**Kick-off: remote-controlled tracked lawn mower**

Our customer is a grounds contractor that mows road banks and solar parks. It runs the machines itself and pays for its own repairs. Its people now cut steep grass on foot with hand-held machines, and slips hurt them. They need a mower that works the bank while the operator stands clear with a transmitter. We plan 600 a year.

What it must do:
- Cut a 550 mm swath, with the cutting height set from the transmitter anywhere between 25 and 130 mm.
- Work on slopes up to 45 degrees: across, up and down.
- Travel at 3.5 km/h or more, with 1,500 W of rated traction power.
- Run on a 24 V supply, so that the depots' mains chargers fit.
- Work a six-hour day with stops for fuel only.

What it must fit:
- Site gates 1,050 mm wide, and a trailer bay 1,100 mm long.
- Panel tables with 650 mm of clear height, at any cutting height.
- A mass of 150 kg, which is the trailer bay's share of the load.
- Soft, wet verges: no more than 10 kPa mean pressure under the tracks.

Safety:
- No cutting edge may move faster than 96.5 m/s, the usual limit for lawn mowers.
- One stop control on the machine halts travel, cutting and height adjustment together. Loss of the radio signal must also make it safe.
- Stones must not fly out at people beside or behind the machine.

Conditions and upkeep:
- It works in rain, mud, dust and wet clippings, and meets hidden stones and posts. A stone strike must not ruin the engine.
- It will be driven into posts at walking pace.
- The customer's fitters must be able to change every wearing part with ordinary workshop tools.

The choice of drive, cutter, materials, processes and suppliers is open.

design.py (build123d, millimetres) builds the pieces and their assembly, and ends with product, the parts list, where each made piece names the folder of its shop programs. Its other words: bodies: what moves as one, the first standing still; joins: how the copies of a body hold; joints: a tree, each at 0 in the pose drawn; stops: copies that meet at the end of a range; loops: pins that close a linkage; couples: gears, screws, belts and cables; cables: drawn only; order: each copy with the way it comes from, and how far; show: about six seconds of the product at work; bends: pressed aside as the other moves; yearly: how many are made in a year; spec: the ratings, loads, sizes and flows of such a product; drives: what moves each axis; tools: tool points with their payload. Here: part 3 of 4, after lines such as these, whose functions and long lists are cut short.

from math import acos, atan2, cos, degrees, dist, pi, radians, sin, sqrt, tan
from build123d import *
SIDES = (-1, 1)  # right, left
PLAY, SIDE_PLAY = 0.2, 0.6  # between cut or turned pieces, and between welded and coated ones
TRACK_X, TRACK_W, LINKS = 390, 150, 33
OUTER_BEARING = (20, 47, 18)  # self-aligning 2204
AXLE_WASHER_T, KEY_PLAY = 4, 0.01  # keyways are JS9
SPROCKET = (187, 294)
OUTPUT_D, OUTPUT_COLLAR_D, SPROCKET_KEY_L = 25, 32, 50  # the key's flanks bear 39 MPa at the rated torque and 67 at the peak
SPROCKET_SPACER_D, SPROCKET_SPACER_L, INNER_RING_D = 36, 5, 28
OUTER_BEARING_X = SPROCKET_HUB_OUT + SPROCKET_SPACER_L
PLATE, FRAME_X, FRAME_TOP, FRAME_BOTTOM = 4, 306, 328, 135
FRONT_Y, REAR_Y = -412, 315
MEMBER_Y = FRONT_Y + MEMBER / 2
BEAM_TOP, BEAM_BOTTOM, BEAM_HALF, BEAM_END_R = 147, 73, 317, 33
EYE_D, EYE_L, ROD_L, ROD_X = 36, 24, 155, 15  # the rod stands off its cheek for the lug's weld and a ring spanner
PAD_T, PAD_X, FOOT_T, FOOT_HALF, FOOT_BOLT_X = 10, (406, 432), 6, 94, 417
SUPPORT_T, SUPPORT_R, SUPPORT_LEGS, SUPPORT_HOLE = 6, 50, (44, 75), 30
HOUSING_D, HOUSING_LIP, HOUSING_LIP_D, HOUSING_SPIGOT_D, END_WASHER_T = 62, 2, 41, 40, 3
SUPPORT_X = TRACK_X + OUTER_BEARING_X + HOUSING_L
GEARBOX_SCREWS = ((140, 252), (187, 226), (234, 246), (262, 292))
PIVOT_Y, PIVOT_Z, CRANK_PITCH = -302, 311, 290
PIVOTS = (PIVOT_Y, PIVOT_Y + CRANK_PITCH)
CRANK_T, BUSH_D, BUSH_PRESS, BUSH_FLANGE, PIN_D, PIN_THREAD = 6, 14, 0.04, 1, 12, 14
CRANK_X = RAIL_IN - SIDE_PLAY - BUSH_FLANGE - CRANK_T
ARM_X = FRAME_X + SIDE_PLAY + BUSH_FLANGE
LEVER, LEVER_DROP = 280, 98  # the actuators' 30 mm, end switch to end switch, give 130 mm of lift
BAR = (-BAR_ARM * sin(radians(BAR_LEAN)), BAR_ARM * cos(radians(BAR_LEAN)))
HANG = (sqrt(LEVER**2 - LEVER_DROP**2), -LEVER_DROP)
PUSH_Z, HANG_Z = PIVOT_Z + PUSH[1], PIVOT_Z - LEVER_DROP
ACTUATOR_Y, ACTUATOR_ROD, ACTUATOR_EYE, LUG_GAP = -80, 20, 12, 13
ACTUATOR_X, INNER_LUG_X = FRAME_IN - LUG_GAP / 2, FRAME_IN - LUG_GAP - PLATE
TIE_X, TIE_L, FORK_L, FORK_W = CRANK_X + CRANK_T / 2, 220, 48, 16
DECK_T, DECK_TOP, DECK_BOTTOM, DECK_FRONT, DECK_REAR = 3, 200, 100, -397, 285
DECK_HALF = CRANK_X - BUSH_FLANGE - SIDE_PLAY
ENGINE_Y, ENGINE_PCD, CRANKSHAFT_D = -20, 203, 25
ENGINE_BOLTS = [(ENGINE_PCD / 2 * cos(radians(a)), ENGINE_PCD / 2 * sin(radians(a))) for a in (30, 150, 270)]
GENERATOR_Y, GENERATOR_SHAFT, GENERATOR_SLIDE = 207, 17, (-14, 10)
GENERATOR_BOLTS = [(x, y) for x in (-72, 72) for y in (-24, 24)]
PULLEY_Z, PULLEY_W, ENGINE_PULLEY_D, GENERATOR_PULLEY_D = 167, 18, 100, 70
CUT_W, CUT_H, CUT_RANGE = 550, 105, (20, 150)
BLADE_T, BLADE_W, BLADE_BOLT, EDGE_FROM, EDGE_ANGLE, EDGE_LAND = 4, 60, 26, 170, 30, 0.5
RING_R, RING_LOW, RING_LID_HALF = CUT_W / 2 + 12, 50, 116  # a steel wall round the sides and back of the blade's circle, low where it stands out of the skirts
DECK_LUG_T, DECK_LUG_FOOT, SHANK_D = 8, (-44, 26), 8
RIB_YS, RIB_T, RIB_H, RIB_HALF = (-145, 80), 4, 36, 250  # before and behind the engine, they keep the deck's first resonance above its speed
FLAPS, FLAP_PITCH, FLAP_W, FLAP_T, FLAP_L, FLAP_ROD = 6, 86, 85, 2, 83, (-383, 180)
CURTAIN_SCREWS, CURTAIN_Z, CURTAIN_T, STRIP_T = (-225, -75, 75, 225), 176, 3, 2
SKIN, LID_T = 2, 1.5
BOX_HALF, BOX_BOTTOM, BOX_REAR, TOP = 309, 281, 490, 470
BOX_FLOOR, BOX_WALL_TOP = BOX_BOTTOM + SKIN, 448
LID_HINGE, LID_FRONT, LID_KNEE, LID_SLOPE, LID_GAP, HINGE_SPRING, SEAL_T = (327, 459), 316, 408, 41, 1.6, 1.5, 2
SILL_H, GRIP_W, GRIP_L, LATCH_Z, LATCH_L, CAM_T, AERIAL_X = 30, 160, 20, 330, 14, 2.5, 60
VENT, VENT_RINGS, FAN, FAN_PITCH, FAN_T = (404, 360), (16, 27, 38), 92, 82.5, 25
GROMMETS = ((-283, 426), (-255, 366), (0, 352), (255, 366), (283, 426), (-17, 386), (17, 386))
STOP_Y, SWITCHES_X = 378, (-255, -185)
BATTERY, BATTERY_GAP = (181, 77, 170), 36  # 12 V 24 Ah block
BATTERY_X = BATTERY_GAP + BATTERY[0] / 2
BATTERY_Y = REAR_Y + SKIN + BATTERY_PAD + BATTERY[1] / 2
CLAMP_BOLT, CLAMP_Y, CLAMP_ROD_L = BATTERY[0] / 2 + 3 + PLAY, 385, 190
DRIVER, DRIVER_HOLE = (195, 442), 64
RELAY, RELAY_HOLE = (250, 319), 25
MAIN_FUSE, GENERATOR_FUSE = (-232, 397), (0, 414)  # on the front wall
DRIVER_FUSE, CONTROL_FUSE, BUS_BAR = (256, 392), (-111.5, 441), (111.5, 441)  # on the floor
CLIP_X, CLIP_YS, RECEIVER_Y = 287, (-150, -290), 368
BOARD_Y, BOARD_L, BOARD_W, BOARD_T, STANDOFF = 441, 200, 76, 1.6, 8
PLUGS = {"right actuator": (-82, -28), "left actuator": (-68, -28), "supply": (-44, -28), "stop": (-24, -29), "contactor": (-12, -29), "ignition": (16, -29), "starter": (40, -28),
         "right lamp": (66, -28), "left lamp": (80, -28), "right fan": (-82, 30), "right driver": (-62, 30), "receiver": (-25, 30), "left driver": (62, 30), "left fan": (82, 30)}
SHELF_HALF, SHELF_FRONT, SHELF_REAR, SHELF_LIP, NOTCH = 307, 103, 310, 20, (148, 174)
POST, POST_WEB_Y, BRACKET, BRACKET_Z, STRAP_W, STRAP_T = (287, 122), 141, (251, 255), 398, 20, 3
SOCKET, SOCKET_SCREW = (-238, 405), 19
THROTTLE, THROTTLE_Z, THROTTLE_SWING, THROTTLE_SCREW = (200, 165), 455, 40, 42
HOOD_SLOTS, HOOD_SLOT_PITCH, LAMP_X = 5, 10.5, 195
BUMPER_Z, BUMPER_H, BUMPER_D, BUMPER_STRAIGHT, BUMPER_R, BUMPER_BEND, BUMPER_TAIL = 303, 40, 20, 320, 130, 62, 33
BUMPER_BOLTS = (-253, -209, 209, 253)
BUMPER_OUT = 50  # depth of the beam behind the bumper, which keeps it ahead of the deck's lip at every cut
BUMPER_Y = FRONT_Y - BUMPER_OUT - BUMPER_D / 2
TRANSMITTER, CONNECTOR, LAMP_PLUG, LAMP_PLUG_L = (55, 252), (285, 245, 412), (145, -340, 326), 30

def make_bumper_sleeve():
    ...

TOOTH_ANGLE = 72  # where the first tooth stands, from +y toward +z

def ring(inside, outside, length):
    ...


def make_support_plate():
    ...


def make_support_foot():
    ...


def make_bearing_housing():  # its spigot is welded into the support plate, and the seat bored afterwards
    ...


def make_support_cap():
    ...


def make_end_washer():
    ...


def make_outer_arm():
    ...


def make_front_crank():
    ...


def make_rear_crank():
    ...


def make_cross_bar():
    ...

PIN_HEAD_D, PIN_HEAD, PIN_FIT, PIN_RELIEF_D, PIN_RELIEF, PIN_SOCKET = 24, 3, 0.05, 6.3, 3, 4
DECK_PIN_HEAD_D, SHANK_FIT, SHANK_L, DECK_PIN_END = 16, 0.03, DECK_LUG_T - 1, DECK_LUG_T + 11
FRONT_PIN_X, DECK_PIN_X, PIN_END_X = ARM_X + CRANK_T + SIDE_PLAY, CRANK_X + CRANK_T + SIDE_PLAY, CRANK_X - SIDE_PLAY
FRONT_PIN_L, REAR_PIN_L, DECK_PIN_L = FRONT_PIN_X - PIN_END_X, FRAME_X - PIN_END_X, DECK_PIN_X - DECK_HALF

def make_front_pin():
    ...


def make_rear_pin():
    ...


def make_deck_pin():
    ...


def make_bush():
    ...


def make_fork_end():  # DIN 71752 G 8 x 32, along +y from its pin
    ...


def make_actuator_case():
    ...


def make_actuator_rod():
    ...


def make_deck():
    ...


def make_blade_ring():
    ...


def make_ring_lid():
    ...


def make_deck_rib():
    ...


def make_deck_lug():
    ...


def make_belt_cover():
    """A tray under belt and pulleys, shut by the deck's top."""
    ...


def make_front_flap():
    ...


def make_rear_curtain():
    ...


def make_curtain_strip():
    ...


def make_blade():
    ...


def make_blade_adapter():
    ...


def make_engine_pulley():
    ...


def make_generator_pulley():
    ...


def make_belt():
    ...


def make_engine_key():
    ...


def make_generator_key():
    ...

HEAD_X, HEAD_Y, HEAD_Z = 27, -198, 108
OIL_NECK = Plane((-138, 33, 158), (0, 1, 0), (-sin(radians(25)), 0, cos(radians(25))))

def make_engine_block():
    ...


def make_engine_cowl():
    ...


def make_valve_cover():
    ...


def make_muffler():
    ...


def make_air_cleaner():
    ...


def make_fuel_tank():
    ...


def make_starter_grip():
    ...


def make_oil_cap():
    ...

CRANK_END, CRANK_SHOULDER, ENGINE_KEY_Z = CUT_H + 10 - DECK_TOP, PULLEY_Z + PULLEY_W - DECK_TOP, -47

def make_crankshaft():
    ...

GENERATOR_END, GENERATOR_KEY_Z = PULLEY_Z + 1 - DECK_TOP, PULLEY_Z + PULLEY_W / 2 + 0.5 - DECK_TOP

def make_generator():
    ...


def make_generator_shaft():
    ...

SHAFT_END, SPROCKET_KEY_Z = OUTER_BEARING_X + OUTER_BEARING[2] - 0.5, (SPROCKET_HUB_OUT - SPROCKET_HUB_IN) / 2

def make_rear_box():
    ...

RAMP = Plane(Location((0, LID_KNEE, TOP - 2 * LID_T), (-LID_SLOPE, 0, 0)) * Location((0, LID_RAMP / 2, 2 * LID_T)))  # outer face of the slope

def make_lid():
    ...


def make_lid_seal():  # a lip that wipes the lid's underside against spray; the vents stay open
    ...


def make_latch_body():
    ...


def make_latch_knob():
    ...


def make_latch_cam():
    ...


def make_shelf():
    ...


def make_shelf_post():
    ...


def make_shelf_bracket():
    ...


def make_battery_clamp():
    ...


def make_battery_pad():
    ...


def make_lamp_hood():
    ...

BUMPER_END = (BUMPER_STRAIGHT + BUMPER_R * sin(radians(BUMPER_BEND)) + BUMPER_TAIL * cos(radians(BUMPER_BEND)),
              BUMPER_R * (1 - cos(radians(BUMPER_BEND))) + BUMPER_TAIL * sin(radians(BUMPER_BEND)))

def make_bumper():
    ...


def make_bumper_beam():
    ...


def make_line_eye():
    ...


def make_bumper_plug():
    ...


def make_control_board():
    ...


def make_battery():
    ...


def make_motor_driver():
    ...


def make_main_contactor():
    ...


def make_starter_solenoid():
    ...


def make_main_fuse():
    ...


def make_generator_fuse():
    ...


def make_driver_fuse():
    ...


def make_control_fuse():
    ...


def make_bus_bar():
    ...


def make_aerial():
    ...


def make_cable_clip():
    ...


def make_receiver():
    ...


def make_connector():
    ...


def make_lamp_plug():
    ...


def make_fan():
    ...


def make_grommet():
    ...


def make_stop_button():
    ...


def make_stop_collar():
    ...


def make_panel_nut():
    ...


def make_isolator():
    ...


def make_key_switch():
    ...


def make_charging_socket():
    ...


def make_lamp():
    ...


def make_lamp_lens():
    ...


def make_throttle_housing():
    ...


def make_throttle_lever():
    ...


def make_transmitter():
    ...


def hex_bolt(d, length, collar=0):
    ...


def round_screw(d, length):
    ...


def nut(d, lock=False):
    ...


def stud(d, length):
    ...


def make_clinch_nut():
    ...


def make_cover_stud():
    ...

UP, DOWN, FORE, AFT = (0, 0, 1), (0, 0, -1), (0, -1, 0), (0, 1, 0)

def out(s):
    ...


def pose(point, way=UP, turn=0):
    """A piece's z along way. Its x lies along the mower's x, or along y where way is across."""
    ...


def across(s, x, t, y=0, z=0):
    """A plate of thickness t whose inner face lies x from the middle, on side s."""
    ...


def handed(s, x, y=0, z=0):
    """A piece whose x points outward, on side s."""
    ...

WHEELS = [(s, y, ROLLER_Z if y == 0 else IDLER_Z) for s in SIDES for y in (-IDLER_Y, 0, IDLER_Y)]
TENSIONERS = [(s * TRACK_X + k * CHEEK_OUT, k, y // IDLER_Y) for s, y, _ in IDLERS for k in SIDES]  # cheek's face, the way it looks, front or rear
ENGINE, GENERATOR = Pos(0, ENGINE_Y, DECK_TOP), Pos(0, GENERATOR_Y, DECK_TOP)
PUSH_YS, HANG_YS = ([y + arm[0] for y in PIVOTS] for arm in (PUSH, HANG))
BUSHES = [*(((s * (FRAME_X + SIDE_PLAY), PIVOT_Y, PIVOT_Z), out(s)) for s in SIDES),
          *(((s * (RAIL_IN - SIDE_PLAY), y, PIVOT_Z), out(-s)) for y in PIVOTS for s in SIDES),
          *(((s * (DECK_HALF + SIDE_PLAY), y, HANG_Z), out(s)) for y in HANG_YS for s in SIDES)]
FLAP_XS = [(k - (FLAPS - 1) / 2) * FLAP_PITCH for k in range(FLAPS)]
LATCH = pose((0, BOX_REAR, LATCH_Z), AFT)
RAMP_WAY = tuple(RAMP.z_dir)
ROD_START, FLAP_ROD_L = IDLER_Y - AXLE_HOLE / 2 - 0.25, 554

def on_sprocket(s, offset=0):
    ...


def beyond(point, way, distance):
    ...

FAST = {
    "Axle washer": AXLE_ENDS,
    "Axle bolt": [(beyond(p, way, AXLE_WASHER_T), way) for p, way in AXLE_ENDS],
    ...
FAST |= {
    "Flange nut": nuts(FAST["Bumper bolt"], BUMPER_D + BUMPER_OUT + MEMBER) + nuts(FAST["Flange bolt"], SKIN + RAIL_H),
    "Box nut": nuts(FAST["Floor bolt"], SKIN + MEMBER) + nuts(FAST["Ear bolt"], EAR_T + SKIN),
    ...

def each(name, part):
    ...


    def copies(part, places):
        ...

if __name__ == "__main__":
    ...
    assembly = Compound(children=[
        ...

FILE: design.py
        *copies(make_support_plate(), [handed(s, SUPPORT_X, *SPROCKET) for s in SIDES]),  # Support plate
        *copies(make_support_foot(), [handed(s, FOOT_BOLT_X, SPROCKET[0], BEAM_TOP + PAD_T) for s in SIDES]),  # Support foot
        *copies(make_bearing_housing(), [pose((s * SUPPORT_X, *SPROCKET), out(-s)) for s in SIDES]),  # Bearing housing
        *copies(ring(INNER_RING_D + 1.2, *OUTER_BEARING[1:]), [on_sprocket(s, OUTER_BEARING_X) for s in SIDES]),  # Support bearing outer
        *copies(ring(OUTER_BEARING[0], INNER_RING_D + 0.6, OUTER_BEARING[2]), [on_sprocket(s, OUTER_BEARING_X) for s in SIDES]),  # Support bearing inner
        *copies(make_end_washer(), [pose(beyond(p, way, -END_WASHER_T), way) for p, way in FAST["Shaft screw"]]),  # End washer
        *copies(make_support_cap(), [pose((s * (SUPPORT_X + SUPPORT_T), *SPROCKET), out(s)) for s in SIDES]),  # Support cap
        *copies(make_outer_arm(), [across(s, ARM_X, CRANK_T, PIVOT_Y, PIVOT_Z) for s in SIDES]),  # Outer arm
        *copies(make_front_crank(), [across(s, CRANK_X, CRANK_T, PIVOT_Y, PIVOT_Z) for s in SIDES]),  # Front crank
        *copies(make_rear_crank(), [across(s, CRANK_X, CRANK_T, PIVOTS[1], PIVOT_Z) for s in SIDES]),  # Rear crank
        Pos(0, PIVOT_Y + BAR[0], PIVOT_Z + BAR[1]) * make_cross_bar(),  # Cross bar-1
        *copies(make_bush(), [pose(*place) for place in BUSHES]),  # Bush
        *copies(make_front_pin(), [pose((s * FRONT_PIN_X, PIVOT_Y, PIVOT_Z), out(s)) for s in SIDES]),  # Front pin
        *copies(make_rear_pin(), [pose((s * FRAME_X, PIVOTS[1], PIVOT_Z), out(s)) for s in SIDES]),  # Rear pin
        *copies(make_deck_pin(), [pose((s * DECK_PIN_X, y, HANG_Z), out(s)) for y in HANG_YS for s in SIDES]),  # Deck pin
        *copies(make_fork_end(), [Pos(s * TIE_X, y, PUSH_Z) * Rot(0, 0, turn) for s in SIDES for y, turn in zip(PUSH_YS, (0, 180))]),  # Fork end
        *copies(stud(8, TIE_L), [pose((s * TIE_X, (sum(PUSH_YS) + TIE_L) / 2, PUSH_Z), AFT) for s in SIDES]),  # Tie rod
        *copies(make_actuator_case(), [Pos(s * ACTUATOR_X, ACTUATOR_Y, PUSH_Z) for s in SIDES]),  # Actuator
        *copies(make_actuator_rod(), [Pos(s * ACTUATOR_X, PUSH_YS[0], PUSH_Z) for s in SIDES]),  # Actuator rod
        Pos(0, 0, 0) * make_deck(),  # Deck-1
        Pos(0, ENGINE_Y, DECK_BOTTOM) * make_blade_ring(),  # Blade ring-1
        *copies(make_ring_lid(), [handed(s, 0, ENGINE_Y, DECK_BOTTOM + RING_LOW) for s in SIDES]),  # Ring lid
        *copies(make_deck_rib(), [Pos(0, y, DECK_TOP) for y in RIB_YS]),  # Deck rib

        *copies(make_deck_lug(), [across(s, DECK_HALF - DECK_LUG_T, DECK_LUG_T, y, HANG_Z) for y in HANG_YS for s in SIDES]),  # Deck lug
        Pos(0, 0, 0) * make_belt_cover(),  # Belt cover-1
        *copies(make_front_flap(), [Pos(x, *FLAP_ROD) for x in FLAP_XS]),  # Front flap
        pose((FLAP_ROD_L / 2, *FLAP_ROD), out(1)) * stud(8, FLAP_ROD_L),  # Flap rod-1
        Pos(0, DECK_REAR, CURTAIN_Z) * make_rear_curtain(),  # Rear curtain-1
        Pos(0, DECK_REAR + CURTAIN_T, CURTAIN_Z) * make_curtain_strip(),  # Curtain strip-1
        ENGINE * make_engine_block(),  # Engine block-1
        ENGINE * make_engine_cowl(),  # Engine cowl-1
        ENGINE * Pos(HEAD_X, HEAD_Y, HEAD_Z) * make_valve_cover(),  # Valve cover-1
        ENGINE * make_muffler(),  # Muffler-1
        ENGINE * make_air_cleaner(),  # Air cleaner-1
        ENGINE * make_fuel_tank(),  # Fuel tank-1
        ENGINE * Pos(-96, 108, 258) * make_starter_grip(),  # Starter grip-1
        ENGINE * OIL_NECK.location * make_oil_cap(),  # Oil cap-1
        ENGINE * make_crankshaft(),  # Crankshaft-1
        ENGINE * Pos(0, 0, ENGINE_KEY_Z) * make_engine_key(),  # Engine key-1
        Pos(0, ENGINE_Y, PULLEY_Z) * make_engine_pulley(),  # Engine pulley-1
        Pos(0, ENGINE_Y, CUT_H + BLADE_T) * make_blade_adapter(),  # Blade adapter-1
        Pos(0, ENGINE_Y, CUT_H) * make_blade(),  # Blade-1
        GENERATOR * make_generator(),  # Generator-1
        GENERATOR * make_generator_shaft(),  # Generator shaft-1
        GENERATOR * Pos(0, 0, GENERATOR_KEY_Z) * make_generator_key(),  # Generator key-1
        Pos(0, GENERATOR_Y, PULLEY_Z) * make_generator_pulley(),  # Generator pulley-1
        Pos(0, ENGINE_Y, PULLEY_Z + PULLEY_W / 2) * make_belt(),  # Belt-1
        Pos(0, 0, 0) * make_rear_box(),  # Rear box-1
        Pos(0, 0, 0) * make_lid(),  # Lid-1
        Pos(0, REAR_Y + SKIN, 0) * make_lid_seal(),  # Lid seal-1
        LATCH * make_latch_body(),  # Latch body-1
        LATCH * make_latch_knob(),  # Latch knob-1
        LATCH * make_latch_cam(),  # Latch cam-1
        Pos(0, 0, 0) * make_shelf(),  # Shelf-1
        *copies(make_shelf_post(), [Pos(s * POST[0], 0, 0) for s in SIDES]),  # Shelf post
        *copies(make_shelf_bracket(), [Pos(s * BRACKET[0], 0, 0) for s in SIDES]),  # Shelf bracket
        Pos(0, FRONT_Y, 0) * make_lamp_hood(),  # Lamp hood-1
        *copies(make_lamp(), [Pos(s * LAMP_X, MEMBER_Y, FRAME_TOP) for s in SIDES]),  # Lamp
        *copies(make_lamp_lens(), [Pos(s * LAMP_X, MEMBER_Y, FRAME_TOP) for s in SIDES]),  # Lamp lens
        Pos(0, BUMPER_Y, BUMPER_Z) * make_bumper(),  # Bumper-1
        Pos(0, FRONT_Y - BUMPER_OUT / 2, BUMPER_Z) * make_bumper_beam(),  # Bumper beam-1
        Pos(0, FRONT_Y - BUMPER_OUT / 2, BUMPER_Z + BUMPER_H / 2) * make_line_eye(),  # Line eye-1
        *copies(make_bumper_sleeve(), [pose((x, FRONT_Y, BUMPER_Z), FORE) for x in BUMPER_BOLTS]),  # Bumper sleeve
        *copies(make_bumper_plug(), [handed(s, BUMPER_END[0], BUMPER_Y + BUMPER_END[1], BUMPER_Z) * Rot(0, 0, s * BUMPER_BEND) for s in SIDES]),  # Bumper plug
        *copies(make_battery(), [Pos(s * BATTERY_X, BATTERY_Y, BOX_FLOOR) for s in SIDES]),  # Battery
        *copies(make_battery_pad(), [Pos(s * BATTERY_X, REAR_Y + SKIN, BOX_FLOOR) for s in SIDES]),  # Battery pad
        *copies(make_connector(), [Pos(s * CONNECTOR[0], *CONNECTOR[1:]) for s in SIDES]),  # Connector
        *copies(make_lamp_plug(), [handed(s, *LAMP_PLUG) for s in SIDES]),  # Lamp plug
        *copies(make_battery_clamp(), [Pos(s * BATTERY_X, CLAMP_Y, BOX_FLOOR + BATTERY[2]) for s in SIDES]),  # Battery clamp
        *copies(make_motor_driver(), [Pos(s * DRIVER[0], DRIVER[1], BOX_FLOOR) for s in SIDES]),  # Motor driver
        Pos(0, BOARD_Y, BOX_BOTTOM + STANDOFF) * make_control_board(),  # Control board-1
        Pos(0, RECEIVER_Y, BOX_FLOOR) * make_receiver(),  # Receiver-1
        pose((-RELAY[0], REAR_Y + SKIN, RELAY[1]), AFT) * make_main_contactor(),  # Main contactor-1
        pose((RELAY[0], REAR_Y + SKIN, RELAY[1]), AFT) * make_starter_solenoid(),  # Starter solenoid-1
        pose((MAIN_FUSE[0], REAR_Y + SKIN, MAIN_FUSE[1]), AFT) * make_main_fuse(),  # Main fuse-1
        pose((GENERATOR_FUSE[0], REAR_Y + SKIN, GENERATOR_FUSE[1]), AFT, 90) * make_generator_fuse(),  # Generator fuse-1
        *copies(make_driver_fuse(), [pose((s * DRIVER_FUSE[0], DRIVER_FUSE[1], BOX_FLOOR), UP, 90) for s in SIDES]),  # Driver fuse
        Pos(*CONTROL_FUSE, BOX_FLOOR) * make_control_fuse(),  # Control fuse-1
        Pos(*BUS_BAR, BOX_FLOOR) * make_bus_bar(),  # Bus bar-1
        *copies(make_cable_clip(), [Pos(s * CLIP_X, y, FRAME_TOP) for s in SIDES for y in CLIP_YS]),  # Cable clip
        *copies(make_fan(), [pose((s * (BOX_HALF - SKIN), *VENT), out(-s)) for s in SIDES]),  # Fan
        Pos(0, STOP_Y, TOP) * make_stop_button(),  # Stop button-1
        Pos(0, STOP_Y, TOP) * make_stop_collar(),  # Stop collar-1
        RAMP.location * Pos(SWITCHES_X[0], 0) * make_isolator(),  # Isolator-1
        RAMP.location * Pos(SWITCHES_X[1], 0) * make_key_switch(),  # Key switch-1
        RAMP.location * Pos(AERIAL_X, 0) * make_aerial(),  # Aerial-1
        pose((SOCKET[0], SHELF_FRONT, SOCKET[1]), FORE) * make_charging_socket(),  # Charging socket-1
        Pos(*THROTTLE, THROTTLE_Z) * make_throttle_housing(),  # Throttle housing-1
        Pos(*THROTTLE, THROTTLE_Z) * Rot(-THROTTLE_SWING, 0, 0) * make_throttle_lever(),  # Throttle lever-1
        Pos(*TRANSMITTER, TOP) * make_transmitter(),  # Transmitter-1
        *each("Axle washer", ring(10.5, 28, AXLE_WASHER_T)),  # Axle washer
        *each("Axle bolt", hex_bolt(10, 25)),  # Axle bolt
        *each("Tension washer", ring(10.5, 20, 2)),  # Tension washer
        *each("Tension nut", nut(10)),  # Tension nut
        *each("Gearbox bolt", hex_bolt(8, 20, collar=2)),  # Gearbox bolt
        *each("Foot bolt", hex_bolt(8, 14)),  # Foot bolt
        *each("Shaft screw", round_screw(8, 20)),  # Shaft screw
        *each("Pulley washer", ring(6.6, 22, 2)),  # Pulley washer
        *each("Pulley screw", round_screw(6, 16)),  # Pulley screw
        *each("Cover stud", make_cover_stud()),  # Cover stud
        *each("Cover nut", nut(6, lock=True)),  # Cover nut
        *each("Pivot washer", ring(8.4, 24, 2)),  # Pivot washer
        *each("Pivot nut", nut(8, lock=True)),  # Pivot nut
        *each("Push bolt", hex_bolt(8, 70)),  # Push bolt
        *each("Fork bolt", hex_bolt(8, 30)),  # Fork bolt
        *each("Actuator bolt", hex_bolt(8, 40)),  # Actuator bolt
        *each("Link nut", nut(8, lock=True)),  # Link nut
        *each("Tie nut", nut(8)),  # Tie nut
        *each("Engine bolt", hex_bolt(8, 20, collar=2)),  # Engine bolt
        *each("Generator bolt", hex_bolt(8, 16, collar=2)),  # Generator bolt
        *each("Blade washer", ring(10.5, 36, 2.5)),  # Blade washer
        *each("Blade bolt", hex_bolt(10, 40)),  # Blade bolt
        *each("Blade drive bolt", hex_bolt(6, 16)),  # Blade drive bolt
        *each("Flap nut", nut(8, lock=True)),  # Flap nut
        *each("Curtain screw", round_screw(6, 16)),  # Curtain screw
        *each("Curtain nut", nut(6, lock=True)),  # Curtain nut
        *each("Bumper bolt", hex_bolt(10, 130)),  # Bumper bolt
        *each("Flange bolt", hex_bolt(10, 75, collar=2)),  # Flange bolt
        *each("Flange nut", nut(10, lock=True)),  # Flange nut
        *each("Lamp bolt", hex_bolt(6, 70)),  # Lamp bolt
        *each("Floor bolt", hex_bolt(8, 55)),  # Floor bolt
        *each("Ear bolt", hex_bolt(8, 16)),  # Ear bolt
        *each("Box nut", nut(8, lock=True)),  # Box nut
        *each("Post bolt", hex_bolt(6, 75)),  # Post bolt
        *each("Bracket screw", hex_bolt(6, 16)),  # Bracket screw
        *each("Shelf screw", round_screw(6, 16)),  # Shelf screw
        *each("Shelf nut", nut(6, lock=True)),  # Shelf nut
        *each("Hinge screw", round_screw(6, 16)),  # Hinge screw
        *each("Hinge washer", ring(6.4, 16, LID_GAP)),  # Hinge washer
        *each("Hinge spring", ring(6.2, 12.5, HINGE_SPRING)),  # Hinge spring
        *each("Hinge nut", nut(6, lock=True)),  # Hinge nut
        *each("Fan screw", round_screw(4, 35)),  # Fan screw
        *each("Relay screw", round_screw(4, 12)),  # Relay screw
        *each("Fuse screw", round_screw(4, 12)),  # Fuse screw
        *each("Latch screw", round_screw(6, 10)),  # Latch screw
        *each("Driver screw", round_screw(4, 12)),  # Driver screw
        *each("Socket screw", round_screw(4, 12)),  # Socket screw
        *each("Throttle screw", round_screw(4, 12)),  # Throttle screw
        *each("Small nut", nut(4, lock=True)),  # Small nut
        *each("Standoff", ring(3, 4.2, STANDOFF)),  # Standoff
        *each("Board screw", round_screw(3, 6)),  # Board screw
        *each("Clinch nut", make_clinch_nut()),  # Clinch nut
        *each("Clamp rod", stud(6, CLAMP_ROD_L)),  # Clamp rod
        *each("Clamp nut", nut(6, lock=True)),  # Clamp nut
        *each("Panel nut", make_panel_nut()),  # Panel nut
        *each("Grommet", make_grommet()),  # Grommet
    ])


# ---------------------------------------------------------------- product

def names(name, *numbers):
    return [f"{name}-{n}" for n in numbers]


def every(name, count=None):
    return names(name, *range(1, (count or len(FAST[name])) + 1))


def made(name, finish, material="mild steel S235"):
    return {name: {"folder": name.lower().replace(" ", "_"), "material": material, "finish": finish}}


def bought(name, unit, finish, material, grams=None, **more):
    return {name: {"bought": unit, "finish": finish, "material": material, **({"grams": grams} if grams else {}), **more}}


def thread(d, start, end, male=False, pitch=None):
    return {"male": male, "d": d, "pitch": pitch or {6: 1, 8: 1.25, 10: 1.5, 22: 1.5}[d], "from": list(start), "to": list(end)}


def bolt(name, unit, d, length, threaded, finish):
    return bought(name, unit, finish, "bolt steel 23MnB4", threads=[thread(d, (0, 0, threaded - length), (0, 0, -length), True)])


def put(copies, way=None, travel=None, **more):
    return {"put": [copies] if isinstance(copies, str) else copies, **({"from": list(way), "travel": travel} if way else {}), **more}


def group(name, steps, way=None, travel=None, **more):
    return [{"group": name, "steps": steps}, put("@" + name, way, travel, **more)]


def drive_in(name, *numbers, travel=30):
    """Steps for screws, nuts or washers of one kind, each from the side that it faces."""
    ways = {}
    for n in numbers or range(1, len(FAST[name]) + 1):
        ways.setdefault(FAST[name][n - 1][1], []).append(f"{name}-{n}")
    return [put(copies, way, travel) for way, copies in ways.items()]


def hinge(name, on, moves, at, axis=(1, 0, 0), **more):
    return {"name": name, "type": "hinge", "on": on, "moves": moves, "at": list(at), "axis": list(axis), **more}


def cable(d, finish, body, *points):
    """A cable through points on body; a point that starts with a name lies on that body instead."""
    spots = [(p[0], p[1:]) if isinstance(p[0], str) else (body, p) for p in points]
    ways = [(Vector(*spots[min(k + 1, len(spots) - 1)][1]) - Vector(*spots[max(k - 1, 0)][1])).normalized() for k in range(len(spots))]
    return {"d": d, "finish": finish, "through": [[on, list(p), [round(w, 2) for w in way]] for (on, p), way in zip(spots, ways)]}


# Axle, foot, lamp, pulley and blade screws go in with thread locker, which is not listed as a join
# The link and flap nuts are locking nuts, run up to the play and not tightened
STANDARD = {
    "Axle bolt": "ISO4017 M10x25", "Tension washer": "ISO7089 M10", "Tension nut": "ISO4032 M10", "Foot bolt": "ISO4017 M8x14", "Pulley screw": "ISO7380 M6x16",
    "Cover stud": "STUD M6x16", "Cover nut": "ISO7040 M6", "Fuse screw": "ISO7045 M4x12", "Latch screw": "ISO7380 M6x10",
    "Pivot nut": "ISO7040 M8", "Fork bolt": "ISO4017 M8x30", "Link nut": "ISO7040 M8", "Tie nut": "ISO4032 M8", "Blade bolt": "ISO4017 M10x40", "Flap nut": "ISO7040 M8",
    "Curtain screw": "ISO7380 M6x16", "Curtain nut": "ISO7040 M6", "Flange nut": "ISO7040 M10", "Lamp bolt": "ISO4017 M6x70",
    "Floor bolt": "ISO4017 M8x55", "Ear bolt": "ISO4017 M8x16", "Box nut": "ISO7040 M8", "Post bolt": "ISO4017 M6x75",
    "Bracket screw": "ISO4017 M6x16", "Shelf screw": "ISO7380 M6x16", "Shelf nut": "ISO7040 M6", "Hinge screw": "ISO7380 M6x16", "Hinge nut": "ISO7040 M6",
    "Fan screw": "ISO7045 M4x35", "Relay screw": "ISO7045 M4x12", "Driver screw": "ISO7045 M4x12", "Socket screw": "ISO7045 M4x12", "Throttle screw": "ISO7045 M4x12", "Small nut": "ISO10511 M4",
    "Standoff": "STANDOFF M3x8", "Board screw": "ISO7045 M3x6", "Clinch nut": "CLINCH M6", "Clamp rod": f"ROD M6x{CLAMP_ROD_L}", "Clamp nut": "ISO7040 M6",
    "Tension rod": f"ROD M10x{ROD_L}", "Tie rod": f"ROD M8x{TIE_L}", "Flap rod": f"ROD M8x{FLAP_ROD_L}",
}
BLUE, BLACK, ZINC, GOLD = "#0a3fe0 paint", "black paint", "zinc steel", "#c9a765 zinc steel"
ENGINE_UNIT = "petrol engine RV225-X, 223 cc, 4 kW, governor set and sealed at 3200 rpm, vertical 25 mm shaft, 1.2 l tank, 24 V electric and recoil start"  # the blade's tips run at 92 m/s
GEARMOTOR = "geared brushless motor 24 V 750 W, 3000 rpm, 30:1, 25 mm shaft, with Hall sensors and spring-applied brake"
ACTUATOR = "linear actuator 24 V 1500 N, 40 mm stroke, 5.7 mm/s, self-locking, with end switches set 30 mm apart"
GENERATOR_UNIT = "permanent-magnet generator 28 V 1500 W with rectifier and regulator"
LAMP, THROTTLE_UNIT, STOP_UNIT = "work lamp 24 V 18 W, LED, IP67, with an M6 foot", "throttle lever with friction pivot and cable", "emergency stop button 22 mm, 24 V 10 A, 1 NC + 1 NO"
LATCH_UNIT = "quarter-turn latch 22 mm with wing knob and friction spring"
STEEL, ALLOY = "steel C45", "aluminium A380"

pieces = {name: {"bought": size} for name, size in STANDARD.items()}
for name in ("Axle bolt", "Tension rod", "Tension nut"):
    pieces[name]["finish"] = "blackened steel"
for name in ("Foot bolt", "Link nut", "Fork bolt", "Tie nut"):
    pieces[name]["finish"] = GOLD
for entry in (
    *(made(name, BLUE) for name in ("Side plate", "Track beam", "Inner cheek", "Gusset", "Frame post", "Tension lug", "Support pad", "Side rail", "Front member", "Rear member", "Box ear", "Actuator lug", "Shelf post", "Shelf bracket")),
    *(made(name + " sleeve", BLUE) for name in ("Member", "Hood", "Rail", "Floor", "Pivot")),
    *(made(name, BLUE, "steel DC01") for name in ("Rear box", "Lid", "Shelf", "Lamp hood")),
    *(made(name, BLACK) for name in ("Support plate", "Support foot", "Bearing housing", "Tension eye", "Outer arm", "Front crank", "Rear crank", "Cross bar", "Bumper", "Bumper beam", "Line eye", "Bumper sleeve")),
    *(made(name, BLACK) for name in ("Deck", "Blade ring", "Ring lid", "Deck rib", "Deck lug")),
    *(made(name, BLACK, "steel DC01") for name in ("Belt cover", "Front flap", "Curtain strip", "Battery clamp")),
    *(made(name, BLACK, "ductile iron") for name in ("Idler", "Roller", "Sprocket")),
    *(made(name, ZINC, STEEL) for name in ("Idler axle", "Roller axle", "Front pin", "Rear pin", "Deck pin", "Blade adapter", "Engine pulley", "Generator pulley")),
    made("Wheel spacer", ZINC), made("Sprocket spacer", ZINC), made("End washer", ZINC), made("Rear curtain", "black rubber", "rubber"), made("Battery pad", "black rubber", "rubber"), made("Lid seal", "black rubber", "rubber"), made("Control board", "green", "FR4"),
    made("Blade", "blackened steel", "alloy steel 42CrMo4"),
    bought("Track", "rubber track 150 x 60 x 33 with steel cords and links", "#3c3f42 rubber", "rubber", 9500),
    *(bought(f"{place} bearing {part}", f"sealed {kind} 2RS", "steel", "bearing steel 100Cr6") for place, kind in (("Wheel", "ball bearing 6204"), ("Support", "self-aligning ball bearing 2204")) for part in ("outer", "inner")),
    bought("Circlip", "DIN472 47x1.75 circlip", "blackened steel", "spring steel", flexible=True),
    bought("Bush", "flanged plain bush 12 x 14 x 7, steel with a PTFE lining", ZINC, "steel DC01"),
    bought("Fork end", "DIN71752 G8x32 fork end", GOLD, STEEL, threads=[thread(8, (0, FORK_L, 0), (0, 32, 0))]),
    bolt("Flange bolt", "DIN6921 M10x75 flange bolt", 10, 75, 26, GOLD),
    bolt("Bumper bolt", "DIN931 M10x130 hexagon bolt 8.8", 10, 130, 32, GOLD),
    *(bolt(f"{name} bolt", f"DIN6921 M8x{length} serrated flange bolt", 8, length, length, ZINC) for name, length in (("Gearbox", 20), ("Engine", 20), ("Generator", 16))),
    bolt("Shaft screw", "ISO7380 M8x20 button head screw 10.9 with a locking patch", 8, 20, 20, ZINC),
    # a strike shears the two soft bolts at 250 N m, and the blade slips under its spring washer; the crankshaft bears 600
    bought("Blade drive bolt", "ISO4018 M6x16 shear bolt, class 4.6", ZINC, "cold-heading steel C10C", threads=[thread(6, (0, 0, 0), (0, 0, -16), True)]),
    bought("Blade washer", "cupped spring washer for mower blades, 10.5 x 36 x 2.5", ZINC, "spring steel"),  # pressed flat when fitted
    *(bolt(f"{name} bolt", f"ISO4014 M8x{length} hexagon bolt 8.8 with a plain shank", 8, length, 22, GOLD) for name, length in (("Push", 70), ("Actuator", 40))),
    bought("Axle washer", "DIN6340 M10 hardened washer", ZINC, STEEL), bought("Pulley washer", "DIN440 M6 large washer", ZINC, STEEL), bought("Pivot washer", "ISO7093 M8 large washer", ZINC, STEEL),
    bought("Hinge washer", "nylon washer 6.4 x 16 x 1.6", "white plastic", "PA6"),
    bought("Hinge spring", "two nested DIN2093 A12.5 disc springs", "blackened steel", "spring steel"),
    bought("Latch body", LATCH_UNIT, BLACK, "zinc", threads=[thread(22, (0, 0, 0), (0, 0, -LATCH_L), True)]), bought("Latch cam", "cranked cam 30 mm for a quarter-turn latch", ZINC, "steel DC01"),
    bought("Latch knob", LATCH_UNIT, BLACK, "zinc", threads=[thread(6, (0, 0, PLAY - LATCH_L - CAM_T), (0, 0, 12 - LATCH_L - CAM_T))]),
    bought("Sprocket key", f"DIN6885 A 8x7x{SPROCKET_KEY_L} key", "steel", STEEL), bought("Engine key", "DIN6885 A 8x7x56 key", "steel", STEEL), bought("Generator key", "DIN6885 A 5x5x14 key", "steel", STEEL),
    bought("Belt", "cogged wedge belt XPZ 710", "black rubber", "rubber"),
    *(bought(f"{hand} gearbox", GEARMOTOR, "aluminium", ALLOY, 2700, threads=[thread(8, (0, y, z), (s * 18, y, z)) for y, z in GEARBOX_SCREWS]) for hand, s in zip(("Right", "Left"), SIDES)),
    bought("Drive motor", GEARMOTOR, BLACK, "mild steel S235", 3300), bought("Motor brake", GEARMOTOR, "aluminium", ALLOY, 600),
    bought("Output shaft", GEARMOTOR, "steel", STEEL, threads=[thread(8, (0, 0, SHAFT_END), (0, 0, SHAFT_END - 20))]),
    bought("Actuator", ACTUATOR, "aluminium", ALLOY, 850), bought("Actuator rod", ACTUATOR, "stainless steel", "stainless steel 304", 150),
    bought("Engine block", ENGINE_UNIT, "#55585c paint", ALLOY, 9900, threads=[thread(8, (x, y, 0), (x, y, 20)) for x, y in ENGINE_BOLTS]),
    bought("Engine cowl", ENGINE_UNIT, "#2c2e31 plastic", "PP", 1200), bought("Valve cover", ENGINE_UNIT, ZINC, "steel DC01", 150), bought("Muffler", ENGINE_UNIT, BLACK, "steel DC01", 900),
    bought("Air cleaner", ENGINE_UNIT, "black plastic", "PP", 450), bought("Fuel tank", ENGINE_UNIT, "black plastic", "HDPE", 400), bought("Starter grip", ENGINE_UNIT, "black plastic", "PP", 40),
    bought("Oil cap", ENGINE_UNIT, "#f5a21b plastic", "PA6", 30), bought("Crankshaft", ENGINE_UNIT, "steel", STEEL, threads=[thread(10, (0, 0, CRANK_END), (0, 0, CRANK_END + 32))]),
    bought("Generator", GENERATOR_UNIT, "aluminium", ALLOY, 2600, threads=[thread(8, (x, y, 0), (x, y, 16)) for x, y in GENERATOR_BOLTS]),
    bought("Generator shaft", GENERATOR_UNIT, "steel", STEEL, threads=[thread(6, (0, 0, GENERATOR_END), (0, 0, GENERATOR_END + 18))]),
    bought("Battery", "sealed lead-acid battery 12 V 24 Ah", "dark grey plastic", "ABS", 7000),
    bought("Motor driver", "brushless motor driver 24 V, 40 A, 70 A peak, with Hall inputs and brake output", "aluminium", ALLOY, 400),
    bought("Receiver", "2.4 GHz radio receiver, 6 channels, 5 V, with failsafe and an aerial socket", "black plastic", "ABS", 15),
    bought("Aerial", "2.4 GHz dome aerial, IP67, with an M22 stud and a coaxial lead", "black plastic", "ASA", 40, threads=[thread(22, (0, 0, 0), (0, 0, -16), True)]),
    bought("Transmitter", "2.4 GHz twin-stick transmitter, 6 channels, with its cells", "white plastic", "ABS", 450),
    bought("Main contactor", "DC contactor 24 V 150 A", "black plastic", "PA6-GF30 V0", 250), bought("Starter solenoid", "starter solenoid 24 V 150 A", GOLD, "steel DC01", 200),
    *(bought(f"{name} fuse", f"MIDI fuse holder with cover and {amps} A fuse, 32 V", "black plastic", "PA6-GF30 V0", 45) for name, amps in (("Main", 125), ("Generator", 70), ("Driver", 60))),
    bought("Control fuse", "blade fuse holder with cap and 10 A fuse, 32 V", "black plastic", "PA6-GF30 V0", 15), bought("Bus bar", "bus bar 150 A with three M6 studs", "black plastic", "PA6-GF30 V0", 50),
    bought("Cable clip", "self-adhesive cable clip, 4 mm", "black plastic", "PA6"), bought("Support cap", "snap-in hole plug 30 mm", "black plastic", "PA6"),
    bought("Fan", "fan 92 x 25, 24 V 2 W, IP55", "black plastic", "PBT-GF30", 90),
    bought("Stop button", STOP_UNIT, "red plastic", "PA6", 60, threads=[thread(22, (0, 0, 0), (0, 0, -40), True)]), bought("Stop collar", "yellow legend disc 60 mm for a stop button", "yellow plastic", "ABS"),
    bought("Isolator", "battery isolator switch 24 V 200 A", "black plastic", "PA6-GF30 V0", 120, threads=[thread(22, (0, 0, 0), (0, 0, -36), True)]),
    bought("Key switch", "key switch 22 mm, 24 V 10 A", "black plastic", "PA6", 60, threads=[thread(22, (0, 0, 0), (0, 0, -34), True)]),
    bought("Panel nut", "panel nut M22x1.5", "black plastic", "PA6", threads=[thread(22, (0, 0, 0), (0, 0, 6))]),
    bought("Charging socket", "charging socket 24 V 10 A with sprung cap", "#ff9a2e plastic", "PA6", 25),
    bought("Lamp", LAMP, BLACK, ALLOY, 220, threads=[thread(6, (0, 0, 0), (0, 0, 14))]), bought("Lamp lens", LAMP, "chrome", "PC", 20),
    bought("Throttle housing", THROTTLE_UNIT, "dark grey plastic", "PA6", 50), bought("Throttle lever", THROTTLE_UNIT, "black plastic", "PA6", 30),
    bought("Connector", "keyed in-line connector, 4 poles, 15 A", "white plastic", "PA6"), bought("Lamp plug", "keyed in-line connector, 2 poles, 5 A", "white plastic", "PA6"),
    bought("Grommet", "membrane grommet 22 mm", "black rubber", "rubber EPDM"), bought("Bumper plug", "ribbed tube plug 40 x 20", "black plastic", "LDPE"),
):
    pieces |= entry
for name, length, start, end in (("Front pin", FRONT_PIN_L, PIN_RELIEF, PIN_THREAD), ("Rear pin", REAR_PIN_L, PIN_RELIEF, PIN_THREAD), ("Deck pin", DECK_PIN_L, SHANK_L, DECK_PIN_END)):
    pieces[name]["threads"] = [thread(8, (0, 0, -length - start), (0, 0, -length - end), True)]

HANDS = ("right", "left")
WHEEL_NAMES = [f"{hand} {kind}" for hand in HANDS for kind in ("front idler", "roller", "rear idler")]
WHEEL_COPIES = ["Idler-1", "Roller-1", "Idler-2", "Idler-3", "Roller-2", "Idler-4"]
GEARBOXES = ["Right gearbox-1", "Left gearbox-1"]
ENGINE_PARTS = [f"{name}-1" for name in ("Engine block", "Engine cowl", "Valve cover", "Muffler", "Air cleaner", "Fuel tank", "Starter grip", "Oil cap")]
DECK_WELDED = ["Blade ring-1", *every("Ring lid", 2), *every("Deck rib", 2), *every("Deck lug", 4)]
BUSHED = [*every("Outer arm", 2), *2 * (every("Front crank", 2) + every("Rear crank", 2))]
LIFT_RANGE = [round(degrees(acos((LEVER_DROP + CUT_H - h) / LEVER) - acos(LEVER_DROP / LEVER)), 1) for h in CUT_RANGE]

bodies = {
    "frame": ["Side plate-1"],
    "front crank": ["Cross bar-1", *every("Outer arm", 2), *every("Front crank", 2), *names("Bush", 1, 2, 3, 4, 7, 8), *every("Push bolt"), *names("Link nut", 1, 2)],
    "deck": ["Deck-1", *DECK_WELDED, *every("Deck pin", 4), *names("Pivot nut", 5, 6, 7, 8), *ENGINE_PARTS, *every("Engine bolt"), "Generator-1", *every("Generator bolt"),
             "Belt-1", "Belt cover-1", *every("Cover stud"), *every("Cover nut"), "Flap rod-1", *every("Flap nut"), "Rear curtain-1", "Curtain strip-1", *every("Curtain screw"), *every("Curtain nut")],
    "blade": ["Blade-1", "Crankshaft-1", "Engine key-1", "Engine pulley-1", "Blade adapter-1", "Blade washer-1", "Blade bolt-1", *every("Blade drive bolt")],
    "generator rotor": ["Generator shaft-1", "Generator key-1", "Generator pulley-1", "Pulley washer-1", "Pulley screw-1"],
    "lid": ["Lid-1", "Stop button-1", "Stop collar-1", "Isolator-1", "Key switch-1", "Aerial-1", "Latch body-1", *every("Panel nut")],
    "latch": ["Latch knob-1", "Latch cam-1", "Latch screw-1"],
    "throttle lever": ["Throttle lever-1"],
    "transmitter": ["Transmitter-1"],
    **{f"flap {n}": [f"Front flap-{n}"] for n in range(1, FLAPS + 1)},
    **{name: [WHEEL_COPIES[k], *names("Wheel bearing outer", 2 * k + 1, 2 * k + 2), f"Circlip-{k + 1}"] for k, name in enumerate(WHEEL_NAMES)},
}
joints = [
    hinge("lift", "frame", "front crank", (0, PIVOT_Y, PIVOT_Z), range=LIFT_RANGE),
    hinge("deck level", "front crank", "deck", (0, PIVOT_Y + HANG[0], HANG_Z)),
    hinge("blade", "deck", "blade", (0, ENGINE_Y, DECK_TOP), DOWN),
    hinge("generator", "deck", "generator rotor", (0, GENERATOR_Y, DECK_TOP), DOWN),
    hinge("lid", "frame", "lid", (0, *LID_HINGE), range=[0, 90], after={"latch": 90}, holds_by=["Hinge washer-1", "Lid-1"]),  # clamped with 1.3 kN each, the two hinges hold 4.3 N m against the lid's 3
    hinge("latch", "lid", "latch", (0, BOX_REAR, LATCH_Z), FORE, range=[0, 90], holds_by=["Latch body-1", "Latch knob-1"]),
    hinge("throttle", "frame", "throttle lever", (*THROTTLE, THROTTLE_Z), range=[0, 2 * THROTTLE_SWING], holds_by=["Throttle housing-1", "Throttle lever-1"]),
    {"name": "transmitter", "type": "slide", "on": "frame", "moves": "transmitter", "at": [*TRANSMITTER, TOP], "axis": list(UP), "range": [0, 200], "loose": True},
    *(hinge(f"flap {n}", "deck", f"flap {n}", (x, *FLAP_ROD), slack=True) for n, x in enumerate(FLAP_XS, 1)),
    *(hinge(name, "frame", name, (s * TRACK_X, y, z)) for name, (s, y, z) in zip(WHEEL_NAMES, WHEELS)),  # idlers and generator are bolted fast in their slots, which are no joints
]
loops, drives = [], [{"joint": "blade", "by": ["Engine block-1", "Crankshaft-1"], "rated": 11, "peak": 12.5, "speed": 3200 * 6}]
couples = [{"follows": "generator", "drive": "blade", "between": ["Generator pulley-1", "Engine pulley-1"], "belt": "Belt-1"}]
joins = [["Deck-1", c, "weld"] for c in DECK_WELDED] + [["Blade ring-1", c, "weld"] for c in every("Ring lid", 2)]  # all welds are MIG
joins += [["Deck-1", c, "press"] for c in every("Cover stud")]
joins += [["Front member-1", c, "weld"] for c in every("Member sleeve", 4) + every("Hood sleeve", 2) + names("Rail sleeve", 3, 4)] + [["Bumper-1", c, "weld"] for c in every("Bumper sleeve", 4)]
joins += [["Bumper beam-1", c, "weld"] for c in ("Bumper-1", "Line eye-1", *every("Bumper sleeve", 4))]
joins += [["Cross bar-1", c, "weld"] for c in every("Outer arm", 2) + every("Front crank", 2)]
joins += [[f"Bush-{n}", c, "press"] for n, c in enumerate(BUSHED, 1)]
joins += [["Rear box-1", c, "press"] for c in every("Standoff") + every("Clinch nut")] + [["Rear box-1", c, "snap"] for c in every("Grommet")]
joins += [*([c, "Rear box-1", "glue"] for c in ("Receiver-1", "Lid seal-1", *every("Battery pad", 2))), *(["Bumper-1", c, "press"] for c in every("Bumper plug", 2))]  # the receiver sits on foam tape
joins += [[f"Tension lug-{n}", f"{'Track beam' if k * x > 0 else 'Inner cheek'}-{1 + (x > 0)}", "weld"] for n, (x, k, _) in enumerate(TENSIONERS, 1)]
joins += [[f"Tension eye-{n}", f"Tension rod-{n}", "weld"] for n in range(1, 9)]
for k, wheel_copy in enumerate(WHEEL_COPIES):
    joins += [[wheel_copy, c, "press"] for c in names("Wheel bearing outer", 2 * k + 1, 2 * k + 2)] + [[wheel_copy, f"Circlip-{k + 1}", "snap"]]
for n, s, hand in zip((1, 2), SIDES, HANDS):
    plate, beam, rail = f"Side plate-{n}", f"Track beam-{n}", f"Side rail-{n}"
    bodies |= {
        f"{hand} sprocket": [f"{name}-{n}" for name in ("Sprocket", "Output shaft", "Sprocket key", "Sprocket spacer", "Support bearing inner", "End washer", "Shaft screw")],
        f"{hand} rear crank": [f"Rear crank-{n}", *names("Bush", 4 + n, 8 + n)],
        f"{hand} tie rod": [f"Tie rod-{n}", *names("Fork end", 2 * n - 1, 2 * n), *names("Tie nut", 2 * n - 1, 2 * n), f"Fork bolt-{n}", f"Link nut-{2 + n}"],
        f"{hand} actuator": [f"Actuator-{n}"], f"{hand} actuator rod": [f"Actuator rod-{n}"],
    }
    joints += [
        hinge(f"{hand} drive", "frame", f"{hand} sprocket", (s * TRACK_X, *SPROCKET)),
        hinge(f"{hand} rear crank", "frame", f"{hand} rear crank", (s * TIE_X, PIVOTS[1], PIVOT_Z)),
        hinge(f"{hand} tie rod", "front crank", f"{hand} tie rod", (s * TIE_X, PUSH_YS[0], PUSH_Z)),
        hinge(f"{hand} actuator tilt", "frame", f"{hand} actuator", (s * ACTUATOR_X, ACTUATOR_Y, PUSH_Z)),
        {"name": f"{hand} actuator", "type": "slide", "on": f"{hand} actuator", "moves": f"{hand} actuator rod", "at": [s * ACTUATOR_X, ACTUATOR_Y - 140, PUSH_Z], "axis": list(FORE)},
    ]
    loops += [{"between": pair, "at": at, "axis": [1, 0, 0]} for pair, at in (
        ([f"{hand} rear crank", "deck"], [s * TIE_X, PIVOTS[1] + HANG[0], HANG_Z]), ([f"{hand} tie rod", f"{hand} rear crank"], [s * TIE_X, PUSH_YS[1], PUSH_Z]),
        ([f"{hand} actuator rod", "front crank"], [s * ACTUATOR_X, PUSH_YS[0], PUSH_Z]))]
    drives += [{"joint": f"{hand} drive", "by": [GEARBOXES[n - 1], f"Output shaft-{n}"], "rated": 61, "peak": 105, "speed": 600, "brake": True}]  # at 40 A and at the driver's 70 A, through 30:1 at 85%
    couples += [{"follows": WHEEL_NAMES[k], "drive": f"{hand} drive", "between": [WHEEL_COPIES[k], f"Sprocket-{n}"], "belt": f"Track-{n}"} for k in range(3 * n - 3, 3 * n)]
    joins += [[a, b, "weld"] for a, b in (
        (plate, beam), (plate, rail), (plate, "Front member-1"), (rail, "Front member-1"), (plate, "Rear member-1"), ("Rear member-1", f"Box ear-{n}"),
        (rail, f"Rail sleeve-{n}"), ("Rear member-1", f"Floor sleeve-{n}"), *((c, p) for c in (plate, rail) for p in names("Pivot sleeve", 2 * n - 1, 2 * n)),
        *((plate, p) for p in names("Frame post", 2 * n - 1, 2 * n)), (rail, f"Frame post-{2 * n - 1}"), ("Rear member-1", f"Frame post-{2 * n}"),
        (beam, f"Inner cheek-{n}"), (beam, f"Support pad-{n}"), (rail, f"Actuator lug-{2 * n - 1}"), (plate, f"Actuator lug-{2 * n}"),
        *((c, g) for c in (plate, beam) for g in names("Gusset", 2 * n - 1, 2 * n)), (f"Support plate-{n}", f"Support foot-{n}"), (f"Support plate-{n}", f"Bearing housing-{n}"))]
    joins += [[f"Bearing housing-{n}", f"Support bearing outer-{n}", "press"], [f"Bearing housing-{n}", f"Support cap-{n}", "snap"], *([rail, c, "glue"] for c in names("Cable clip", 2 * n - 1, 2 * n))]

# Both actuators push the one crank with 1500 N each, on a lever of 51 mm at its worst and 59 mm as drawn.
drives += [{"joint": "lift", "by": ["Actuator-1", "Actuator rod-1"], "rated": 150, "peak": 175, "speed": 5.5, "brake": True}]


def frame_steps():
    steps = [put("Front member-1"), put(every("Member sleeve", 4), FORE, 45), put(every("Hood sleeve", 2) + names("Rail sleeve", 3, 4), UP, 65)]
    for n, s in zip((1, 2), SIDES):
        lugs = [(f"Tension lug-{m}", k) for m, (x, k, _) in enumerate(TENSIONERS, 1) if x * s > 0]
        steps += group(f"beam {n}", [put(f"Inner cheek-{n}"), put([c for c, k in lugs if k != s], out(-s), 40), put(f"Track beam-{n}", UP, 100), put([c for c, k in lugs if k == s], out(s), 40),
                                     put(f"Support pad-{n}", UP, 30), put(f"Side plate-{n}", out(-s), 60), put(names("Gusset", 2 * n - 1, 2 * n), UP, 200)], out(s), 100)
        steps += [put(f"Side rail-{n}", UP, 80), put(f"Rail sleeve-{n}", UP, 65), put(f"Actuator lug-{2 * n - 1}", UP, 60), put(f"Actuator lug-{2 * n}", UP, 60),
                  put(names("Pivot sleeve", 2 * n - 1, 2 * n), out(s), 40), put(names("Frame post", 2 * n - 1, 2 * n), out(-s), 60)]
    return steps + [put("Rear member-1", AFT, 80), put(every("Floor sleeve", 2), UP, 45), *(put(f"Box ear-{n}", out(s), 30) for n, s in zip((1, 2), SIDES))]


def wheel_steps():
    steps = []
    for n, (_, _, end) in enumerate(TENSIONERS, 1):
        steps += group(f"tensioner {n}", [put(f"Tension eye-{n}"), put(f"Tension rod-{n}", (0, -end, 0), 20), put(f"Tension nut-{n}", (0, -end, 0), 80), put(f"Tension washer-{n}", (0, -end, 0), 80)], (0, end, 0), 210)
    steps += drive_in("Tension washer", *range(9, 17), travel=65) + drive_in("Tension nut", *range(9, 17), travel=65)
    for k, (s, y, _) in enumerate(WHEELS):  # each wheel goes in with its spacers threaded on a short dummy axle, which its own axle pushes out
        bearing = lambda m: put([f"Wheel bearing outer-{m}", f"Wheel bearing inner-{m}"], out(s), 70)
        steps += group(WHEEL_NAMES[k], [put(WHEEL_COPIES[k]), bearing(2 * k + 1), put(f"Wheel spacer-{3 * k + 2}", out(s), 60), bearing(2 * k + 2), put(f"Circlip-{k + 1}", out(s), 20),
                                        put(f"Wheel spacer-{3 * k + 1}", out(-s), 30), put(f"Wheel spacer-{3 * k + 3}", out(s), 30)], DOWN, 180)
        steps += [put(WHEEL_COPIES[k].replace("-", " axle-"), out(s), 150)]
    return steps + drive_in("Axle washer", travel=10) + drive_in("Axle bolt", travel=40)


def deck_steps():
    steps = group("deck weldment", [put("Deck-1"), put(every("Deck rib", 2) + every("Deck lug", 4), UP, 40), put("Blade ring-1", DOWN, 110), *(put(f"Ring lid-{n}", out(s), 30) for n, s in zip((1, 2), SIDES))])
    steps += [put(every("Cover stud"), UP, 20)]
    steps += [put([*ENGINE_PARTS, "Crankshaft-1"], UP, 120), *drive_in("Engine bolt"), put(["Generator-1", "Generator shaft-1"], UP, 330), *drive_in("Generator bolt"),
              put(["Engine key-1", "Generator key-1"], out(1), 20), put(["Engine pulley-1", "Generator pulley-1"], DOWN, 100), *drive_in("Pulley washer"), *drive_in("Pulley screw"),
              put("Belt-1", in_place="wound"),  # endless: laid on with the generator slid forward
              put("Belt cover-1", DOWN, 110), *drive_in("Cover nut"), put("Blade adapter-1", DOWN, 80), put("Blade-1", DOWN, 40), *drive_in("Blade drive bolt"), *drive_in("Blade washer"), *drive_in("Blade bolt", travel=50)]
    steps += [put(every("Front flap", FLAPS), DOWN, 100), put("Flap rod-1", out(1), 560), *drive_in("Flap nut")]
    return steps + [put("Rear curtain-1", AFT, 20), put("Curtain strip-1", AFT, 20), *drive_in("Curtain screw"), put(every("Curtain nut"), path=[[0, -9, 0], [0, 0, -90]])]


def lift_steps():
    bush = lambda m: put(f"Bush-{m}", [-w for w in BUSHES[m - 1][1]], 12)
    steps = group("front crank", [put("Cross bar-1"), *(put(f"{kind}-{n}", out(s), 70) for kind in ("Front crank", "Outer arm") for n, s in zip((1, 2), SIDES)), *map(bush, (1, 2, 3, 4, 7, 8))], UP, 250)
    for n, s in zip((1, 2), SIDES):
        steps += group(f"rear crank {n}", [put(f"Rear crank-{n}"), bush(4 + n), bush(8 + n)], out(-s), 40) + [put([f"Front pin-{n}", f"Rear pin-{n}"], out(s), 80)]
    steps += drive_in("Pivot washer") + drive_in("Pivot nut", 1, 2, 3, 4) + group("deck", deck_steps(), DOWN, 420)
    for n, s in zip((1, 2), SIDES):
        drawn = [s * (DECK_PIN_L + DECK_PIN_END + 0.3), 0, 0]
        steps += [put(f"Deck pin-{n}", path=[drawn, [0, 180, 0], [0, 0, -250]]), put(f"Deck pin-{n + 2}", path=[drawn, [0, 0, -250]])]
        steps += [put(f"Pivot nut-{m}", path=[[-s * inward, 0, 0], [0, 0, 300]]) for m, inward in ((4 + n, 20), (6 + n, 60))]
        steps += [put([f"Actuator-{n}", f"Actuator rod-{n}"], UP, 150), *drive_in("Actuator bolt", n, travel=43), *drive_in("Link nut", 4 + n)]
        steps += group(f"tie rod {n}", [put(f"Tie rod-{n}"), put(f"Tie nut-{2 * n - 1}", FORE, 30), put(f"Tie nut-{2 * n}", AFT, 30), put(f"Fork end-{2 * n - 1}", FORE, 30), put(f"Fork end-{2 * n}", AFT, 30)], path=[[0, 0, 25], [0, 18, 0], [-s * 40, 0, 0], [0, 0, 200]])
    return steps + drive_in("Push bolt", travel=75) + drive_in("Fork bolt", travel=35) + drive_in("Link nut", 1, 2, 3, 4, travel=20)


def drive_steps():
    steps = []
    for n, s in zip((1, 2), SIDES):
        steps += [put([GEARBOXES[n - 1], f"Drive motor-{n}", f"Motor brake-{n}", f"Output shaft-{n}"], out(s), 260),
                  put(f"Sprocket key-{n}", (0, cos(radians(TOOTH_ANGLE)), sin(radians(TOOTH_ANGLE))), 20), put(f"Sprocket-{n}", out(s), 90), put(f"Sprocket spacer-{n}", out(s), 30)]
        steps += group(f"support {n}", [put(f"Support plate-{n}"), put(f"Bearing housing-{n}", out(-s), 30), put(f"Support foot-{n}", DOWN, 20),
                                        put([f"Support bearing outer-{n}", f"Support bearing inner-{n}"], out(-s), 30)], out(s), 70)
        steps += [put(f"End washer-{n}", out(s), 20), *drive_in("Shaft screw", n), put(f"Support cap-{n}", out(s), 15)]
    return steps + drive_in("Foot bolt", travel=16) + drive_in("Gearbox bolt", travel=22)  # last, where the outer bearings have put the gearboxes


def box_steps():
    inside = [put("Rear box-1"), put(every("Standoff"), DOWN, 15), *drive_in("Clinch nut"), put(every("Grommet"), FORE, 15),
              put([*every("Driver fuse", 2), "Control fuse-1", "Bus bar-1"], UP, 200), *drive_in("Fuse screw"), *drive_in("Small nut", *range(25, 33)),
              put(every("Fan", 2), UP, 170), *drive_in("Fan screw", travel=40), *drive_in("Small nut", *range(1, 9), travel=20),
              put(["Main contactor-1", "Starter solenoid-1"], path=[[0, 6, 0], [0, 0, 200]]), put(["Main fuse-1", "Generator fuse-1"], AFT, 60), *drive_in("Relay screw"),
              *(put(f"Small nut-{n}", path=[[0, 10, 0], [-s * 60, 0, 0], [0, 0, 200]]) for n, s in zip((9, 11), SIDES)), *drive_in("Small nut", 10, *range(12, 17), travel=12),
              put(every("Motor driver", 2), UP, 200), *drive_in("Driver screw"), *drive_in("Small nut", *range(17, 21)),
              put("Control board-1", UP, 200), *drive_in("Board screw"), put("Receiver-1", UP, 200),
              put(every("Shelf bracket", 2), FORE, 30), *drive_in("Bracket screw", travel=20), *drive_in("Shelf nut", 3, 4, travel=15)]
    steps = group("box", inside, UP, 200) + drive_in("Floor bolt", travel=60) + drive_in("Ear bolt") + drive_in("Box nut", travel=15)
    steps += [put(every("Battery pad", 2), UP, 170), put("Lid seal-1", UP, 50), *drive_in("Clamp rod", travel=200), put(every("Battery", 2), UP, 200), put(every("Battery clamp", 2), UP, 40), *drive_in("Clamp nut")]
    lid = [put("Lid-1"), put("Stop collar-1", UP, 10), put("Stop button-1", UP, 50), put(["Isolator-1", "Key switch-1", "Aerial-1"], RAMP_WAY, 45),
           put(["Latch body-1", "Latch knob-1"], AFT, 30), *drive_in("Panel nut", travel=45), put("Latch cam-1", FORE, 20), *drive_in("Latch screw")]
    return steps + drive_in("Hinge washer", travel=10) + group("lid", lid, UP, 200) + drive_in("Hinge screw") + drive_in("Hinge spring", travel=15) + drive_in("Hinge nut", travel=15)


def trim_steps():
    shelf = [put("Shelf-1"), put("Charging socket-1", FORE, 40), *drive_in("Socket screw"), put(["Throttle housing-1", "Throttle lever-1"], UP, 40), *drive_in("Throttle screw", travel=14), *drive_in("Small nut", *range(21, 25), travel=10)]
    steps = [put(every("Shelf post", 2), UP, 60), put(every("Post bolt"), path=[[0, 0, 100], [0, -80, 0]]), *drive_in("Shelf nut", 1, 2, travel=15), *group("shelf", shelf, UP, 120), *drive_in("Shelf screw"), *drive_in("Shelf nut", 7, 8, travel=15)]
    steps += [put(names("Shelf nut", 5, 6), path=[[0, 0, -35], [0, -100, 0]]), put(every("Connector", 2) + every("Lamp plug", 2), in_place="threaded")]  # crimped on to their leads, which carry them
    return steps + [put("Transmitter-1", UP, 100)]


def nose_steps():
    steps = [put([f"Lamp-{n}", f"Lamp lens-{n}"], UP, 120) for n in (1, 2)] + drive_in("Lamp bolt", travel=71) + [put("Lamp hood-1", UP, 120), put(every("Cable clip", 4), UP, 30)]
    ends = [put(f"Bumper plug-{n}", (s * cos(radians(BUMPER_BEND)), sin(radians(BUMPER_BEND)), 0), 20) for n, s in zip((1, 2), SIDES)]
    return steps + group("bumper", [put("Bumper-1"), put("Bumper beam-1", AFT, 60), put(every("Bumper sleeve", 4), FORE, 75), put("Line eye-1", UP, 50), *ends], FORE, 150) + drive_in("Bumper bolt", travel=135) + drive_in("Flange bolt", travel=80) + drive_in("Flange nut", travel=60)


# Supply rails
#   24 V, 125 A (150 A for seconds), 16 mm2: two 12 V blocks in series, the main fuse, the isolator and the contactor's input stud
#   28 V, 54 A, 10 mm2: the generator, by its own 70 A fuse to the battery's plus. It always has the battery as its load, and the isolator cuts off both:
#     the board goes dead, the contactor drops and the ignition is grounded
#   24 V drive, 2 x 40 A (70 A peak), 10 mm2: from the contactor's output stud, one lead and one 60 A fuse to each motor driver, and one lead to the starter solenoid
#   24 V control, 10 A, 1.5 mm2: from the input stud through the control fuse to the charging socket, and by the key switch to the board
#   minus: battery, both drivers, generator, engine, board and charging socket, each by its own lead to the bus bar
#   5 V, 0.6 A: the board's converter, which bears 72 V, for controller and receiver
# Loads and inputs
#   track motors, their Hall sensors and brakes: one driver each, by the motor cables; the drivers take speed, way and enable from the board
#   starter, 60 A: the solenoid, and back by the engine's earth lead
#   actuators, 2 x 2.5 A, with end switches of their own: the board's two reversing relays, by the conduits
#   lamps, 2 x 0.75 A, starter solenoid, 2 A, and contactor coil, 0.4 A: one transistor each on the board
#   fans: the control rail; the right one blows in, the left one out
#   radio: the aerial on the lid's slope, by its coaxial lead to the receiver
#   ignition: grounded by a relay on the board unless it is told to run
#   stop button: its closed contact feeds the coils of the contactor and of all three relays, so that it stops tracks, lift and engine
RED, DARK, WHITE = "red rubber", "black rubber", "white plastic"
MAIN_D, FEED_D, MOTOR_CABLE_D = 7.5, 6.5, 11
WALL_IN, WALL_OUT, TERMINAL_Y, TERMINAL_Z = REAR_Y + 12, REAR_Y - 10, BATTERY_Y - 24, BOX_FLOOR + BATTERY[2] - 5
INPUT_STUD, OUTPUT_STUD, DRIVER_TOP = (-RELAY[0] - 10, 371, RELAY[1]), (10 - RELAY[0], 371, RELAY[1]), BOX_FLOOR + 42
FUSE_IN, FUSE_OUT = ((CONTROL_FUSE[0], CONTROL_FUSE[1] + k * 13, BOX_FLOOR + 22) for k in SIDES)
MINUS = [(BUS_BAR[0], BUS_BAR[1] + y, BOX_FLOOR + 24) for y in (-13, 0, 13)]
BATTERY_PLUS, FUSE_TOP = (-203, TERMINAL_Y, TERMINAL_Z), BOX_FLOOR + 24


def plug(name, rise=12):
    x, y = PLUGS[name]
    return [(x, BOARD_Y + y, BOX_BOTTOM + STANDOFF + BOARD_T + z) for z in (rise, rise + 22)]


def through(n, dx=0, dz=0):
    return [(GROMMETS[n][0] + dx, y, GROMMETS[n][1] + dz) for y in (WALL_IN, WALL_OUT)]


def tail(n, depth, dx=0):
    """A lead's end on a switch in the lid's slope, and its first stretch toward the hinge."""
    return [("lid", *(round(v, 1) for v in RAMP.from_local_coords((SWITCHES_X[n] + dx, -up, -depth - 4)))) for up in (0, 24)]


def past_hinge(x):
    """From the lid down the front wall, close to the hinge's axis, where opening hardly changes a lead's length."""
    return [("lid", x, 358, 459), (x, 331, 438)]
